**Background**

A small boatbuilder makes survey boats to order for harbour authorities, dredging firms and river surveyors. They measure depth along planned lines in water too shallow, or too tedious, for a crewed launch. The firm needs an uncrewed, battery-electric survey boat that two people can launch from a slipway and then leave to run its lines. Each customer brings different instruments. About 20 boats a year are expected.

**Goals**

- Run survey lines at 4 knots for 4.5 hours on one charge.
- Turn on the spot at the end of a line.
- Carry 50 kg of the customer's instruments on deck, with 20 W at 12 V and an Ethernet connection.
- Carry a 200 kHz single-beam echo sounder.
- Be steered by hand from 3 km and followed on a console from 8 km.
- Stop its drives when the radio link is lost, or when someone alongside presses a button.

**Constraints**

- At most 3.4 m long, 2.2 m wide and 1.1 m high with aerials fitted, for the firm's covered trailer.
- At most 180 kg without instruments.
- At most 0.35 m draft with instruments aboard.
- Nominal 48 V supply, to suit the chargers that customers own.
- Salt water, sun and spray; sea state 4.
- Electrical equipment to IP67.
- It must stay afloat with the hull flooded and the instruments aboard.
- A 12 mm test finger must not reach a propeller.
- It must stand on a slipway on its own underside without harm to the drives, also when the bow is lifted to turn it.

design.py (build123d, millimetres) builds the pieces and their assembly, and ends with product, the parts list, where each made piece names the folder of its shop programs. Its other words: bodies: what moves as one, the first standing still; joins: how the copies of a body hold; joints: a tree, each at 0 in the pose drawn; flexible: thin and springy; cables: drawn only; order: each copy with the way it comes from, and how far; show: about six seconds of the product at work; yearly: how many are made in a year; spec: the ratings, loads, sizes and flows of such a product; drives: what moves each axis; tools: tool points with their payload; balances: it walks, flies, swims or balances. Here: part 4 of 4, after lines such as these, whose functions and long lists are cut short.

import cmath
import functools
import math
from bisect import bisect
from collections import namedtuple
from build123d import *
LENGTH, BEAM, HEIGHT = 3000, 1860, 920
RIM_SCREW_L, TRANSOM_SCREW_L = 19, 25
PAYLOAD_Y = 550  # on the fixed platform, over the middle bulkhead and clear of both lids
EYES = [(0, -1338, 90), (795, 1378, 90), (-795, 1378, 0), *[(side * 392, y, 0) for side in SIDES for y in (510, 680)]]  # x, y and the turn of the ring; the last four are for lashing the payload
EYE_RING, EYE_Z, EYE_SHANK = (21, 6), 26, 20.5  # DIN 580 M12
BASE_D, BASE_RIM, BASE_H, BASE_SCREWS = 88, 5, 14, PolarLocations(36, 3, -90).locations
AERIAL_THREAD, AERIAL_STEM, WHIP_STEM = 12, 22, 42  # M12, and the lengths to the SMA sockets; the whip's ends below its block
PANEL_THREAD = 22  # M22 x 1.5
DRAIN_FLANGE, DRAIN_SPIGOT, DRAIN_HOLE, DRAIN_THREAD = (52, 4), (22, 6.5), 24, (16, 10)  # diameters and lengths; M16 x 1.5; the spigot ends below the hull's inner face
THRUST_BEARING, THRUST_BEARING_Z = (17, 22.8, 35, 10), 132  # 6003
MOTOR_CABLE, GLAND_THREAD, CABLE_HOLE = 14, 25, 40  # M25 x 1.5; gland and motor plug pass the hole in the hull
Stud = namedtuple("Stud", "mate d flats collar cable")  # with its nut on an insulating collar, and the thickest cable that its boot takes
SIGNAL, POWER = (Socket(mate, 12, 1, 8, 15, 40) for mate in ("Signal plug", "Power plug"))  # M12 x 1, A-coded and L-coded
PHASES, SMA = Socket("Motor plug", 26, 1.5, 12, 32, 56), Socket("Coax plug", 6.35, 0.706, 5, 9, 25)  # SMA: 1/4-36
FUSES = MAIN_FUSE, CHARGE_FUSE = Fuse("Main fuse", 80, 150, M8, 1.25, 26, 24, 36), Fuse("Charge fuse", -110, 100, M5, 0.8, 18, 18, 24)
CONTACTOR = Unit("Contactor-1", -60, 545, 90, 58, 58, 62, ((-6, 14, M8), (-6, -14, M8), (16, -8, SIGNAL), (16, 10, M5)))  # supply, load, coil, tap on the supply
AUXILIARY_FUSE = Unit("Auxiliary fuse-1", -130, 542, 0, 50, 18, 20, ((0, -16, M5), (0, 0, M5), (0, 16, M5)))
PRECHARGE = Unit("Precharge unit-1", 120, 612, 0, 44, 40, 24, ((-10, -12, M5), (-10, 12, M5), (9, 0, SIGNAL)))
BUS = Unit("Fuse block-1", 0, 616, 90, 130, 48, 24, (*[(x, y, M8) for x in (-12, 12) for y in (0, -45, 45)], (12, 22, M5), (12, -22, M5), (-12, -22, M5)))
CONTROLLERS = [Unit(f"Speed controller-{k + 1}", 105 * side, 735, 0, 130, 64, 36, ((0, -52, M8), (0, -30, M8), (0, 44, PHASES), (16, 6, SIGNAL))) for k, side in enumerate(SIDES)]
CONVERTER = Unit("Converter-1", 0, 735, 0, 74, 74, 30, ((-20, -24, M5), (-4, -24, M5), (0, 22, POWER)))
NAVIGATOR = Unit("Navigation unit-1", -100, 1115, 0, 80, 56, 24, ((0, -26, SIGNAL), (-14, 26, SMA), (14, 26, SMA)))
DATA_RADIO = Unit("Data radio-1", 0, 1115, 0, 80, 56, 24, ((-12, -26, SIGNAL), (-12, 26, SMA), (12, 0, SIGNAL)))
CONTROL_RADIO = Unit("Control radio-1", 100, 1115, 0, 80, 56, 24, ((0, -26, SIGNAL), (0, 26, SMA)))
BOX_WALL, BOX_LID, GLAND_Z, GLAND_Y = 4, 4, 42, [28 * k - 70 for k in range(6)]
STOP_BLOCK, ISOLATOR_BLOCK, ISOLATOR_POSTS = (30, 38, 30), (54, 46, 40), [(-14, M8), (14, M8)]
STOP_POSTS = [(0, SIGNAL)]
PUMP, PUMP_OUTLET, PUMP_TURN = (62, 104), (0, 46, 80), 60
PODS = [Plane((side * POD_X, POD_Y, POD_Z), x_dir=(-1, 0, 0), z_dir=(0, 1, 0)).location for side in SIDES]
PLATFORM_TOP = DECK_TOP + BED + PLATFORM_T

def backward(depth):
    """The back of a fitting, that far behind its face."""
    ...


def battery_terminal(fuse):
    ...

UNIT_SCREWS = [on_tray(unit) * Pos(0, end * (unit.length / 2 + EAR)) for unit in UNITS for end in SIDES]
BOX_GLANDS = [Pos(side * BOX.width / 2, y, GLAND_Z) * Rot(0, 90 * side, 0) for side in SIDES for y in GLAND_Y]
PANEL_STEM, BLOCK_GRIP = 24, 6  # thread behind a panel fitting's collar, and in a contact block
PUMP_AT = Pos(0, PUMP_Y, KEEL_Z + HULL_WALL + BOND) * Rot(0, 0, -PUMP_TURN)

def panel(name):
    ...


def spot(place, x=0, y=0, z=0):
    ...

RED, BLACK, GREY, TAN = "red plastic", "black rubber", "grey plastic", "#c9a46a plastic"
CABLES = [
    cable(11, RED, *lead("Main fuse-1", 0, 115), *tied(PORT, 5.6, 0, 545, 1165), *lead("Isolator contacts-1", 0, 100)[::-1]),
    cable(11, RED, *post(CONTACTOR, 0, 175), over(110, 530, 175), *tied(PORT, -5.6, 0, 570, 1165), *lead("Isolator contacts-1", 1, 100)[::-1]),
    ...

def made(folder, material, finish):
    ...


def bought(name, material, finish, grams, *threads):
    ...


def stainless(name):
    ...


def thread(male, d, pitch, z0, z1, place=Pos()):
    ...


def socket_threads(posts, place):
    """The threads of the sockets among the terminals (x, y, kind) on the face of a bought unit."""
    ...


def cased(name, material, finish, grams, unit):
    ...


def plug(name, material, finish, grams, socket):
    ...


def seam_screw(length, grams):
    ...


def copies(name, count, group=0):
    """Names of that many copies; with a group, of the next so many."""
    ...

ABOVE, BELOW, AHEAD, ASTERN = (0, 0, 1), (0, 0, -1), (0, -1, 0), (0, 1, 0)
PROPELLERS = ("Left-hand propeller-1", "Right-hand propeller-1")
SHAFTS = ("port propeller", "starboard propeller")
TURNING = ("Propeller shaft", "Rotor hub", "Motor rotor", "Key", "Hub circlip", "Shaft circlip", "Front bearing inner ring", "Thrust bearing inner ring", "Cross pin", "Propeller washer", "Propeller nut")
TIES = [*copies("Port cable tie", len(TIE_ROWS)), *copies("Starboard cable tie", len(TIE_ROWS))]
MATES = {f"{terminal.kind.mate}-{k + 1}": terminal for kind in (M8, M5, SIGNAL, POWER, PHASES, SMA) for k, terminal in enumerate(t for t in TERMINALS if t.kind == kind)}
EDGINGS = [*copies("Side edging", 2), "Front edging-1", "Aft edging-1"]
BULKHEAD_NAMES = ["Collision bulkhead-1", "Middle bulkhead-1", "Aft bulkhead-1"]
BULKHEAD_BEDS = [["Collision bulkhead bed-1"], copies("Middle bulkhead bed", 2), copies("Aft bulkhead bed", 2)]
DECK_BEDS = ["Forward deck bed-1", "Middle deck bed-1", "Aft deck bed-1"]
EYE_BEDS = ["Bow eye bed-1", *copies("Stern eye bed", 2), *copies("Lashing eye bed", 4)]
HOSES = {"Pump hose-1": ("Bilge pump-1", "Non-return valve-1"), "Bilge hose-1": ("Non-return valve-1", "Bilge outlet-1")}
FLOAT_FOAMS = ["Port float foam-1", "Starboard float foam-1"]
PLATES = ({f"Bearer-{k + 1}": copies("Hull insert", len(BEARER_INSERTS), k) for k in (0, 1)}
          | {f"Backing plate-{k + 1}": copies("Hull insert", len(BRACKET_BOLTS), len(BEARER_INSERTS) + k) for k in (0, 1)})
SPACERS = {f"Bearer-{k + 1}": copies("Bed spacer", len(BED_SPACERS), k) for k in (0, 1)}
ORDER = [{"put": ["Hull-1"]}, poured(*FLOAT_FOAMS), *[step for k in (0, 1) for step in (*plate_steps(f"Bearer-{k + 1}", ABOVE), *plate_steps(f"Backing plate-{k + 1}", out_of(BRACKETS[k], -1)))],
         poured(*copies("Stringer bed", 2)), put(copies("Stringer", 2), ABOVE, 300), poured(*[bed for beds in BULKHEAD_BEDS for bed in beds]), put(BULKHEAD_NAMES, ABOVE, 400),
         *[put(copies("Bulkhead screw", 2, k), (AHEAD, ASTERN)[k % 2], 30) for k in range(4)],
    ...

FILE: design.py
GLUED = [*[(name, "Hull-1") for name in (*copies("Stringer bed", 2), *copies("Bearer bed", 2), *copies("Backing plate bed", 2), *FLOAT_FOAMS, "Bow foam-1", "Pump bed-1", "Rim sealant-1")],
         *[(insert, name.replace("-", " bed-")) for name, inserts in PLATES.items() for insert in inserts],  # the bed seals round each insert
         *[(spacer, name) for name, spacers in SPACERS.items() for spacer in spacers], *[(f"Foot bed-{n}", name) for n in (1, 2) for name in ("Hull-1", f"Strut foot-{n}")],
         ("Drain bed-1", "Hull-1"), ("Drain bed-1", "Drain socket-1"),
         *[(name, "Deck-1") for name in (*DECK_BEDS, *EYE_BEDS, "Rim sealant-1", "Rub rail-1", *copies("Hatch bed", 2), "Platform bed-1", "Antenna block bed-1")],
         *[(bed, other) for name, beds in zip(BULKHEAD_NAMES, BULKHEAD_BEDS) for bed in beds for other in (name, "Hull-1")], *zip(BULKHEAD_NAMES, DECK_BEDS),
         *[(name, name.replace("-", " bed-")) for name in PLATES], *[(bearer, name) for bearer in copies("Bearer", 2) for name in BULKHEAD_NAMES[1:]], *zip(copies("Eye plate", len(EYES)), EYE_BEDS),
         ("Coaming-1", "Hatch bed-1"), ("Antenna block-1", "Antenna block bed-1"), *zip(copies("Stringer", 2), copies("Stringer bed", 2)), ("Bilge pump-1", "Pump bed-1"),
         *[(name, "Middle bulkhead-1") for name in (*copies("Stringer", 2), *copies("Buoyancy block", 2))],
         *[(name, "Platform-1") for name in ("Hatch bed-2", "Platform bed-1", *EDGINGS, "Platform flange-1", "Platform mat-1")], ("Coaming-2", "Platform flange-1"), ("Rim bead-1", "Rub rail-1"),
         ("Stem cap-1", "Rim bead-1"),  # its adhesive also fills the 1 mm to the deck's nose
         *[(f"{a}-{n}", f"{b}-{n}") for n in (1, 2) for a, b in (("Lid gasket", "Coaming"), ("Lid mat", "Lid"), ("Motor stator", "Motor housing"), ("Motor rotor", "Rotor hub"))]]
PRESSED = [*[(name, "Equipment tray-1") for name in copies("Clinch nut", len(UNIT_SCREWS))], *[(insert, name) for name, inserts in PLATES.items() for insert in inserts],
           *[(f"{name} bearing inner ring-{n}", f"Propeller shaft-{n}") for n in (1, 2) for name in ("Front", "Thrust")],
           *[(f"{name}-{n}", f"Pod tail-{n}") for n in (1, 2) for name in ("Shaft seal", "Outer shaft seal")], *[(f"Cross pin-{n}", f"Propeller shaft-{n}") for n in (1, 2)],
           *[(name, f"Strut-{k + 1}") for k in (0, 1) for name in copies("Strut dowel", 4, k)],
           *[(f"{fuse.name} cap-1", f"{fuse.name}-1") for fuse in FUSES], *[(name, terminal.host) for name, terminal in MATES.items() if isinstance(terminal.kind, Stud)]]

MOTOR = "frameless brushless motor 85 x 46, bore 51, 48 V 1000 W, 4.8 N m at 2000 rpm, Hall sensors, winding thermistor"
STOP = "emergency stop button 22 mm, 40 mm head, twist release, 2 NC, M12 socket, IP67, for panels to 10 mm"
ISOLATOR = "battery isolator switch 60 V 150 A, 22 mm panel mount, IP67"
GLAND = "cable gland M25 x 1.5, cable 9 to 17 mm, nylon, IP68, with sealing ring"
DRAIN = "garboard drain with a 52 mm flange for three M4 bolts, captive M16 screw plug and sealing washer, nylon"
MAIN_HOLDER, CHARGE_HOLDER = (f"battery terminal fuse holder with a {amps} A 80 V fuse, {stud} stud and cap" for amps, stud in ((125, "M8"), (20, "M5")))
POUR_FOAM = "two-part polyurethane foam resin for buoyancy, closed-cell, 32 kg/m3"
ADHESIVE = {"bought": "polyurethane adhesive sealant, from the cartridge", "material": "rubber", "finish": "#e8e8ea rubber"}
ENCLOSURE = "polycarbonate enclosure 200 x 130 x 72 with a clear lid, IP67"
PANEL_MALE = thread(True, PANEL_THREAD, 1.5, -PANEL_STEM, 0)
AERIAL_MALES = [thread(True, AERIAL_THREAD, 1.75, -AERIAL_STEM, 0), *socket_threads([(0, 0, SMA)], backward(AERIAL_STEM))]
BLOCK_FEMALE = thread(False, PANEL_THREAD, 1.5, -PANEL_STEM - 2.5, BLOCK_GRIP - PANEL_STEM)
ALLOY, MARINE, EPDM, BRIGHT, ANODISED = "aluminium 6061-T6", "aluminium 5052-H32", "rubber EPDM", "aluminium", "black anodised"

product = {
    "name": "Uncrewed survey boat",
    "yearly": 20,
    "pieces": {
        "Hull": made("hull", "ASA", "white plastic"),
        "Deck": made("deck", "ASA", "white plastic"),
        "Stem cap": made("stem_cap", "PA12", "white plastic"),
        "Collision bulkhead": made("collision_bulkhead", "plywood", "plywood"),
        "Middle bulkhead": made("middle_bulkhead", "plywood", "plywood"),
        "Aft bulkhead": made("aft_bulkhead", "plywood", "plywood"),
        "Stringer": made("stringer", "spruce", "spruce"),
        "Bearer": made("bearer", MARINE, BRIGHT),
        "Hull insert": made("hull_insert", "stainless steel 316", "stainless steel"),
        "Skeg": made("skeg", MARINE, ANODISED),
        "Skeg pad": made("skeg_pad", EPDM, BLACK),
        "Platform": made("platform", "plywood", "plywood"),
        "Platform flange": made("platform_flange", MARINE, BRIGHT),
        "Side edging": made("side_edging", "aluminium 6063-T6", BRIGHT),
        "Front edging": made("front_edging", "aluminium 6063-T6", BRIGHT),
        "Aft edging": made("aft_edging", "aluminium 6063-T6", BRIGHT),
        "Coaming": made("coaming", ALLOY, BRIGHT),
        "Lid gasket": made("lid_gasket", "foam", BLACK),  # closed-cell EPDM sponge, as is the antenna's pad
        "Lid": made("lid", MARINE, BRIGHT),
        "Lid frame": made("lid_frame", MARINE, BRIGHT),
        "Eye plate": made("eye_plate", "stainless steel 316", "stainless steel"),
        "Antenna pad": made("antenna_pad", "foam", BLACK),
        "Antenna block": made("antenna_block", "plywood", "plywood"),
        "Antenna base": made("antenna_base", ALLOY, ANODISED),
        "Bracket pad": made("bracket_pad", EPDM, BLACK),
        "Side bracket": made("side_bracket", MARINE, BRIGHT),
        "Pod nose": made("pod_nose", ALLOY, ANODISED),
        "Motor housing": made("motor_housing", ALLOY, ANODISED),
        "Pod tail": made("pod_tail", ALLOY, ANODISED),
        "Rotor hub": made("rotor_hub", ALLOY, BRIGHT),
        "Propeller shaft": made("propeller_shaft", "stainless steel 316", "stainless steel"),
        "Left-hand propeller": made("left_propeller", "PA12", "black plastic"),
        "Right-hand propeller": made("right_propeller", "PA12", "black plastic"),
        "Nozzle": made("nozzle", "PA12", "black plastic"),
        "Propeller guard": made("propeller_guard", "PA12", "black plastic"),
        "Strut": made("strut", ALLOY, ANODISED),
        "Strut foot": made("strut_foot", ALLOY, ANODISED),
        "Backing plate": made("backing_plate", MARINE, BRIGHT),
        "Battery tray": made("battery_tray", MARINE, BRIGHT),
        "Battery chock": made("battery_chock", MARINE, BRIGHT),
        "Equipment tray": made("equipment_tray", MARINE, BRIGHT),
        "Control board": made("control_board", "FR4", "green"),

        "Rim sealant": ADHESIVE,
        "Collision bulkhead bed": ADHESIVE,
        "Middle bulkhead bed": ADHESIVE,
        "Aft bulkhead bed": ADHESIVE,
        "Forward deck bed": ADHESIVE,
        "Middle deck bed": ADHESIVE,
        "Aft deck bed": ADHESIVE,
        "Bearer bed": ADHESIVE,
        "Foot bed": ADHESIVE,
        "Drain bed": ADHESIVE,
        "Bow eye bed": ADHESIVE,
        "Stern eye bed": ADHESIVE,
        "Lashing eye bed": ADHESIVE,
        "Stringer bed": ADHESIVE,
        "Pump bed": ADHESIVE,
        "Hatch bed": ADHESIVE,
        "Antenna block bed": ADHESIVE,
        "Backing plate bed": ADHESIVE,
        "Platform bed": ADHESIVE,
        "Bed spacer": bought("self-adhesive bond-line spacer 12 x 3, hard PVC", "PVC", "white plastic", 0.5),
        "Buoyancy block": bought("rigid closed-cell polyurethane buoyancy block, 32 kg/m3, cut to size", "rigid polyurethane", "#d8c88c plastic", 1965),
        "Rub rail": bought("rub rail, white EPDM D profile 30 x 22, by the metre", EPDM, "#e8e8ea rubber", 3200),
        "Rim bead": bought("EPDM bead 7 x 4, by the metre", EPDM, BLACK, 200),
        "Bow foam": bought(POUR_FOAM, "polyurethane foam resin", "#d8c88c plastic", 1900),
        "Port float foam": bought(POUR_FOAM, "polyurethane foam resin", "#d8c88c plastic", 275),
        "Starboard float foam": bought(POUR_FOAM, "polyurethane foam resin", "#d8c88c plastic", 275),
        "Lid mat": bought("non-slip EVA deck mat, diamond tread, cut to size", "foam", "#4a474a rubber", 150),
        "Platform mat": bought("non-slip EVA deck mat, diamond tread, by the metre", "foam", "#4a474a rubber", 250),
        "Tow strap": bought("polyester webbing 25 mm", "fabric", "#d9853b fabric", 30),
        "Eye bolt": bought("eye bolt DIN580 M12, stainless A4, with a nylon patch", "stainless steel 316", "stainless steel", 160, thread(True, 12, 1.75, -EYE_SHANK, 0)),
        "Eye sleeve": bought("spacer sleeve 12.5 x 16 x 11, stainless A4", "stainless steel 316", "stainless steel", 6),
        "Lid spacer": bought("spacer sleeve 5.3 x 8 x 3.5, stainless A4", "stainless steel 316", "stainless steel", 0.8),
        "Grommet": bought("rubber grommet for a 14 mm hole and 4 mm cable", EPDM, BLACK, 3),
        "Whip antenna": bought("whip antenna 433 MHz with loading coil and swivel foot, SMA socket", "stainless steel 316", "#2a2a2c paint", 110,
                               thread(True, AERIAL_THREAD, 1.75, -BASE_H, 0), *socket_threads([(0, 0, SMA)], backward(WHIP_STEM))),
        "Rod antenna": bought("rod antenna 1.4 GHz, bulkhead mount, SMA socket", "ASA", "black plastic", 35, *AERIAL_MALES),
        "Satellite antenna": bought("helical GNSS antenna, tilting, bulkhead mount, SMA socket", "ASA", "black plastic", 35, *AERIAL_MALES),
        "Stop button": bought(STOP, "PA6", "red plastic", 32, PANEL_MALE),
        "Stop button contacts": bought(STOP, "PA6", "grey plastic", 40, BLOCK_FEMALE, *socket_threads([(x, 0, kind) for x, kind in STOP_POSTS], backward(PANEL_STEM + STOP_BLOCK[2]))),
        "Isolator switch": bought(ISOLATOR, "PA6", "black plastic", 60, PANEL_MALE),
        "Isolator contacts": bought(ISOLATOR, "PA6", "black plastic", 190, BLOCK_FEMALE),
        "Charge socket": bought("charging socket 2-pole 60 V 20 A with cap, IP67", "PA6", "black plastic", 35, PANEL_MALE),
        "Payload socket": bought("panel socket 8-pole 5 A for power and Ethernet, keyed, with cap and leads, IP67", "PA6", "black plastic", 35, PANEL_MALE),
        "Drain socket": bought(DRAIN, "PA6", "black plastic", 9, thread(False, DRAIN_THREAD[0], 1.5, -DRAIN_FLANGE[1] - DRAIN_SPIGOT[1], 0)),
        "Drain plug": bought(DRAIN, "PA6", "black plastic", 4, thread(True, DRAIN_THREAD[0], 1.5, -DRAIN_THREAD[1], 0)),
        "Drain seal": bought(DRAIN, EPDM, BLACK, 0.6),
        "Vent": bought("membrane vent plug M22, IP67", "PA6", "grey plastic", 14, PANEL_MALE),
        "Echo sounder": bought("echo sounder 200 kHz, through-hull, 12 V 2 W, serial output", "PA6", "black plastic", 220, PANEL_MALE),
        "Bilge outlet": bought("skin fitting for 19 mm hose", "acetal (POM)", "white plastic", 16, PANEL_MALE),
        "Pump hose": bought("bilge hose 19 x 25, EPDM, by the metre", EPDM, BLACK, 75),
        "Bilge hose": bought("bilge hose 19 x 25, EPDM, by the metre", EPDM, BLACK, 175),
        "Non-return valve": bought("in-line non-return valve for 19 mm bilge hose, nitrile duckbill", "acetal (POM)", "white plastic", 35),
        "P-clip": bought("P-clip 25 mm, nylon, for an M5 screw", "PA6", "black plastic", 3),
        "Hose clip": bought("worm-drive hose clip 16-27 x 9, stainless A4", "stainless steel 316", "stainless steel", 12),
        "Bilge pump": bought("bilge pump 12 V 18 W, 1400 l/h, 2.5 m head, with level switch and air bleed", "ABS", "red plastic", 300),  # it draws through its strainer, which is bonded down and from which it unclips; one piece

        "Motor stator": bought(MOTOR, "laminated silicon steel", "steel", 770),
        "Motor winding": bought(MOTOR, "copper, potted", "copper", 75),
        "Motor Hall sensors": bought(MOTOR, "glass-epoxy board", "green", 7),
        "Motor rotor": bought(MOTOR, "steel ring with neodymium magnets", "nickel", 350),
        "Front bearing inner ring": bought("stainless ball bearing 6002-2RS", "stainless steel 440C", "stainless steel", 10),
        "Front bearing outer ring": bought("stainless ball bearing 6002-2RS", "stainless steel 440C", "stainless steel", 21),
        "Thrust bearing inner ring": bought("stainless ball bearing 6003-2RS", "stainless steel 440C", "stainless steel", 13),
        "Thrust bearing outer ring": bought("stainless ball bearing 6003-2RS", "stainless steel 440C", "stainless steel", 26),
        "Hub circlip": bought("shaft circlip DIN 471 20 x 1.2, groove 19 x 1.3", "spring steel", "blackened spring steel", 1.3) | {"flexible": True},
        "Shaft circlip": bought("shaft circlip DIN 471 17 x 1, groove 16.2 x 1.1", "spring steel", "blackened spring steel", 0.8) | {"flexible": True},
        "Bore circlip": bought("bore circlip DIN 472 35 x 1.5, groove 37 x 1.6", "spring steel", "blackened spring steel", 3.3) | {"flexible": True},
        "Key": bought("parallel key DIN6885 A 6 x 6 x 28, steel C45", "steel C45", "bright steel", 7.5),
        "Shaft seal": bought("rotary shaft seal 15 x 26 x 7, type A, nbr, stainless spring", "rubber NBR", BLACK, 5.5),
        "Outer shaft seal": bought("rotary shaft seal 15 x 30 x 7, type AS, nbr, stainless spring", "rubber NBR", BLACK, 8.2),
        "Seal grease": bought("waterproof marine grease", "grease", "#3d6a8a plastic", 2.6),
        "O-ring": {"bought": "ORING 82x2.5", "material": "rubber NBR"},
        "Strut O-ring": bought("O-ring 52 x 2, NBR 70", "rubber NBR", BLACK, 0.7),
        "Tie bolt seal": bought("bonded seal M8, 8.7 x 14 x 1, stainless with a nitrile lip", "stainless steel 316", "stainless steel", 0.6),
        "Motor gland": bought(GLAND, "PA6", "light grey plastic", 18, thread(True, GLAND_THREAD, 1.5, -10, 0)),
        "Motor gland seal": bought(GLAND, "rubber NBR", BLACK, 0.6),
        "Anode": bought("zinc button anode 70 x 14, for an M6 screw", "zinc", "zinc", 215),
        "Box gland": {"bought": "GLAND M12"},

        "Battery": bought("lithium iron phosphate battery 51.2 V 50 Ah, with a 150 A protection board (BMS), thermistors and brass terminals", "ABS", "#23406e plastic", 22000,
                          *[thread(False, fuse.stud.d, fuse.pitch, -2 * fuse.stud.d, 0, battery_terminal(fuse)) for fuse in FUSES]),
        "Battery strap": bought("webbing strap 25 mm with cam buckle and two flat hooks", "fabric", "black fabric", 90),
        "Main fuse": bought(MAIN_HOLDER, "tinned copper in nylon", "black plastic", 90),
        "Main fuse cap": bought(MAIN_HOLDER, "silicone", "red rubber", 2),
        "Charge fuse": bought(CHARGE_HOLDER, "tinned copper in nylon", "black plastic", 25),
        "Charge fuse cap": bought(CHARGE_HOLDER, "silicone", "red rubber", 1),
        "Auxiliary fuse": cased("fuse holder with 7.5 A 80 V fuse and two load studs", "PA6", "black plastic", 30, AUXILIARY_FUSE),
        "Port cable tie": bought("cable tie 4.8 with edge clip for 3 mm sheet", "PA6", "black plastic", 2),
        "Starboard cable tie": bought("cable tie 4.8 with edge clip for 3 mm sheet", "PA6", "black plastic", 2),
        "Contactor": cased("sealed contactor 200 A 72 V, coil 12 V 0.7 A", "PA6", "black plastic", 400, CONTACTOR),
        "Precharge unit": cased("precharge relay 72 V 10 A with a 22 ohm 25 W resistor and a sense lead, coil 12 V 0.05 A, potted", "aluminium", BRIGHT, 90, PRECHARGE),
        "Fuse block": cased("fuse block 80 V 200 A with two 63 A fuses, a 5 A fuse and a negative bus bar", "PA6", "grey plastic", 280, BUS),
        "Speed controller": cased("brushless motor driver 48 V 60 A, reversing, Hall and thermistor inputs, potted", "aluminium", BRIGHT, 520, CONTROLLERS[0]),
        "Converter": cased("DC-DC converter 48 V to 12 V 15 A, potted, with a battery sense lead", "aluminium", BRIGHT, 300, CONVERTER),
        "Navigation unit": cased("GNSS receiver with inertial unit, two antennas, 12 V 2 W", "aluminium", "red paint", 150, NAVIGATOR),
        "Data radio": cased("microwave data radio 1.4 GHz, 10 km, serial and Ethernet, 12 V 6 W", "aluminium", ANODISED, 150, DATA_RADIO),
        "Control radio": cased("remote control radio 433 MHz, 5 km, 12 V 2 W", "aluminium", "blue paint", 120, CONTROL_RADIO),
        "Terminal boot": bought("insulating boot for an M8 stud and cable to 25 mm2", "silicone", BLACK, 3),
        "Small terminal boot": bought("insulating boot for an M5 stud and cable to 4 mm2", "silicone", BLACK, 1),
        "Signal plug": plug("cable plug M12 A-coded, 4 A, screw ring, IP67", "PA6", "black plastic", 14, SIGNAL),
        "Power plug": plug("cable plug M12 L-coded, 16 A, screw ring, IP67", "PA6", "grey plastic", 16, POWER),
        "Motor plug": plug("cable plug M26 for 3 x 70 A and 8 signals, keyed, screw ring, IP67", "PA6", "black plastic", 70, PHASES),
        "Coax plug": plug("SMA coaxial plug, 50 ohms", "brass", "gold", 5, SMA),
        "Control box": bought(ENCLOSURE, "PC", "light grey plastic", 330, *[thread(False, 12, 1.5, -BOX_WALL, 0, place) for place in BOX_GLANDS]),
        "Control box gasket": bought(ENCLOSURE, EPDM, BLACK, 6),
        "Control box lid": bought(ENCLOSURE, "PC", "clear", 125),

        "Eye seal": bought("EPDM sealing washer 16 x 30 x 3", EPDM, BLACK, 1.8),
        "Antenna seal": bought("EPDM sealing washer 12 x 18 x 2", EPDM, BLACK, 0.3),
        "Panel seal": bought("EPDM sealing washer 22 x 32 x 2", EPDM, BLACK, 1),
        "Panel nut": bought("nylon locknut M22 x 1.5", "PA6", "black plastic", 3, thread(False, PANEL_THREAD, 1.5, 0, 7)),
        "Antenna nut": stainless("ISO4035 M12"),
        "Propeller nut": stainless("ISO7040 M10"),
        "Drain nut": stainless("ISO10511 M4"),
        "P-clip nut": stainless("ISO7040 M5"),
        "Drain washer": stainless("ISO7089 M4"),
        "P-clip washer": stainless("ISO7089 M5"),
        "Clinch nut": stainless("CLINCH M4"),
        "Propeller washer": stainless("ISO7089 M10"),
        "Cross pin": stainless("ISO2338 5x28"),
        "Strut dowel": stainless("ISO2338 4x10"),
        "Tie bolt, thread lock": stainless("ISO4762 M8x100"),
        "Anode screw": stainless("ISO4762 M6x20"),
        "Foot bolt, nylon patch": stainless("ISO7380 M8x30"),
        "Skeg bolt, nylon patch": stainless("ISO7380 M8x30"),
        "Bracket bolt, nylon patch": stainless("ISO7380 M8x20"),
        "Lid screw, nylon patch": stainless("ISO7380 M5x20"),
        "Pod screw, thread lock": stainless("ISO10642 M4x12"),
        "Drain bolt": stainless("ISO10642 M4x20"),
        "P-clip screw": stainless("ISO7380 M5x20"),
        "Main fuse screw, nylon patch": stainless("ISO4762 M8x16"),
        "Charge fuse screw, nylon patch": stainless("ISO4762 M5x12"),
        "Unit screw, nylon patch": stainless("ISO4762 M4x10"),
        "Base screw": stainless("TAPPING 4.2x25"),
        "Tray screw": stainless("TAPPING 4.2x19"),
        "Bulkhead screw": stainless("TAPPING 4.2x19"),
        "Guard screw": stainless("TAPPING 4.2x19"),
        "Rim screw": seam_screw(RIM_SCREW_L, 2),
        "Transom screw": seam_screw(TRANSOM_SCREW_L, 2.5),
        "Box screw": stainless("TAPPING 2.9x13"),
        "Board screw": stainless("TAPPING 2.9x9.5"),
    },
    "bodies": {"hull": ["Hull-1"]} | {shaft: [PROPELLERS[k], *[f"{name}-{k + 1}" for name in TURNING]] for k, shaft in enumerate(SHAFTS)},
    "joins": [*[[*pair, "glue"] for pair in GLUED], *[[*pair, "press"] for pair in PRESSED], ["Tow strap-1", "Eye bolt-1", "tie"],
              *[[strap, other, "tie"] for strap in copies("Battery strap", 2) for other in ("Battery-1", "Battery tray-1")], *[[tie, "Equipment tray-1", "clamp"] for tie in TIES],
              *[[hose, spigot, "press"] for hose, spigots in HOSES.items() for spigot in spigots],  # the hoses are stretched over barbs that are drawn plain
              *[[clip, hose, "clamp"] for k, hose in enumerate(HOSES) for clip in copies("Hose clip", 2, k)], ["P-clip-1", "Bilge hose-1", "clamp"]],
    "joints": [{"name": shaft, "type": "hinge", "on": "hull", "moves": shaft, "at": spot(pod, z=THRUST_BEARING_Z), "axis": ASTERN} for shaft, pod in zip(SHAFTS, PODS)],
    "drives": [{"joint": shaft, "by": [f"Motor stator-{k + 1}", f"Motor rotor-{k + 1}"], "rated": 4.8, "peak": 12, "speed": 12000} for k, shaft in enumerate(SHAFTS)],
    "tools": [{"on": "Platform-1", "at": [0, PAYLOAD_Y, PLATFORM_TOP], "payload_kg": 50}],
    "balances": True,  # it floats; ashore it stands 6 degrees bow down on its keel and both skegs, with the nozzles clear
    "cables": CABLES,
    "order": ORDER,
    "show": [{"move": {SHAFTS[0]: 1440, SHAFTS[1]: -1440}, "seconds": 2.5, "steady": True},
             {"move": {SHAFTS[0]: 2160, SHAFTS[1]: -720}, "seconds": 1.5, "steady": True},
             {"move": {SHAFTS[0]: 3240, SHAFTS[1]: -1800}, "seconds": 2, "steady": True}],
    "spec": {"size": [LENGTH, BEAM, HEIGHT], "grams": 145000, "volts": 48, "watts": 500, "run_hours": 4.5, "ip": 67, "use": "boat, outdoor, wet", "rpm": 2000,
             "flows": [{"of": "water", "bar": 0.2, "in": spot(PUMP_AT * Pos(*PUMP_OUTLET), z=6), "out": spot(panel("outlet"), z=2), "bore": 14}]},  # the bilge pump's way overboard
}
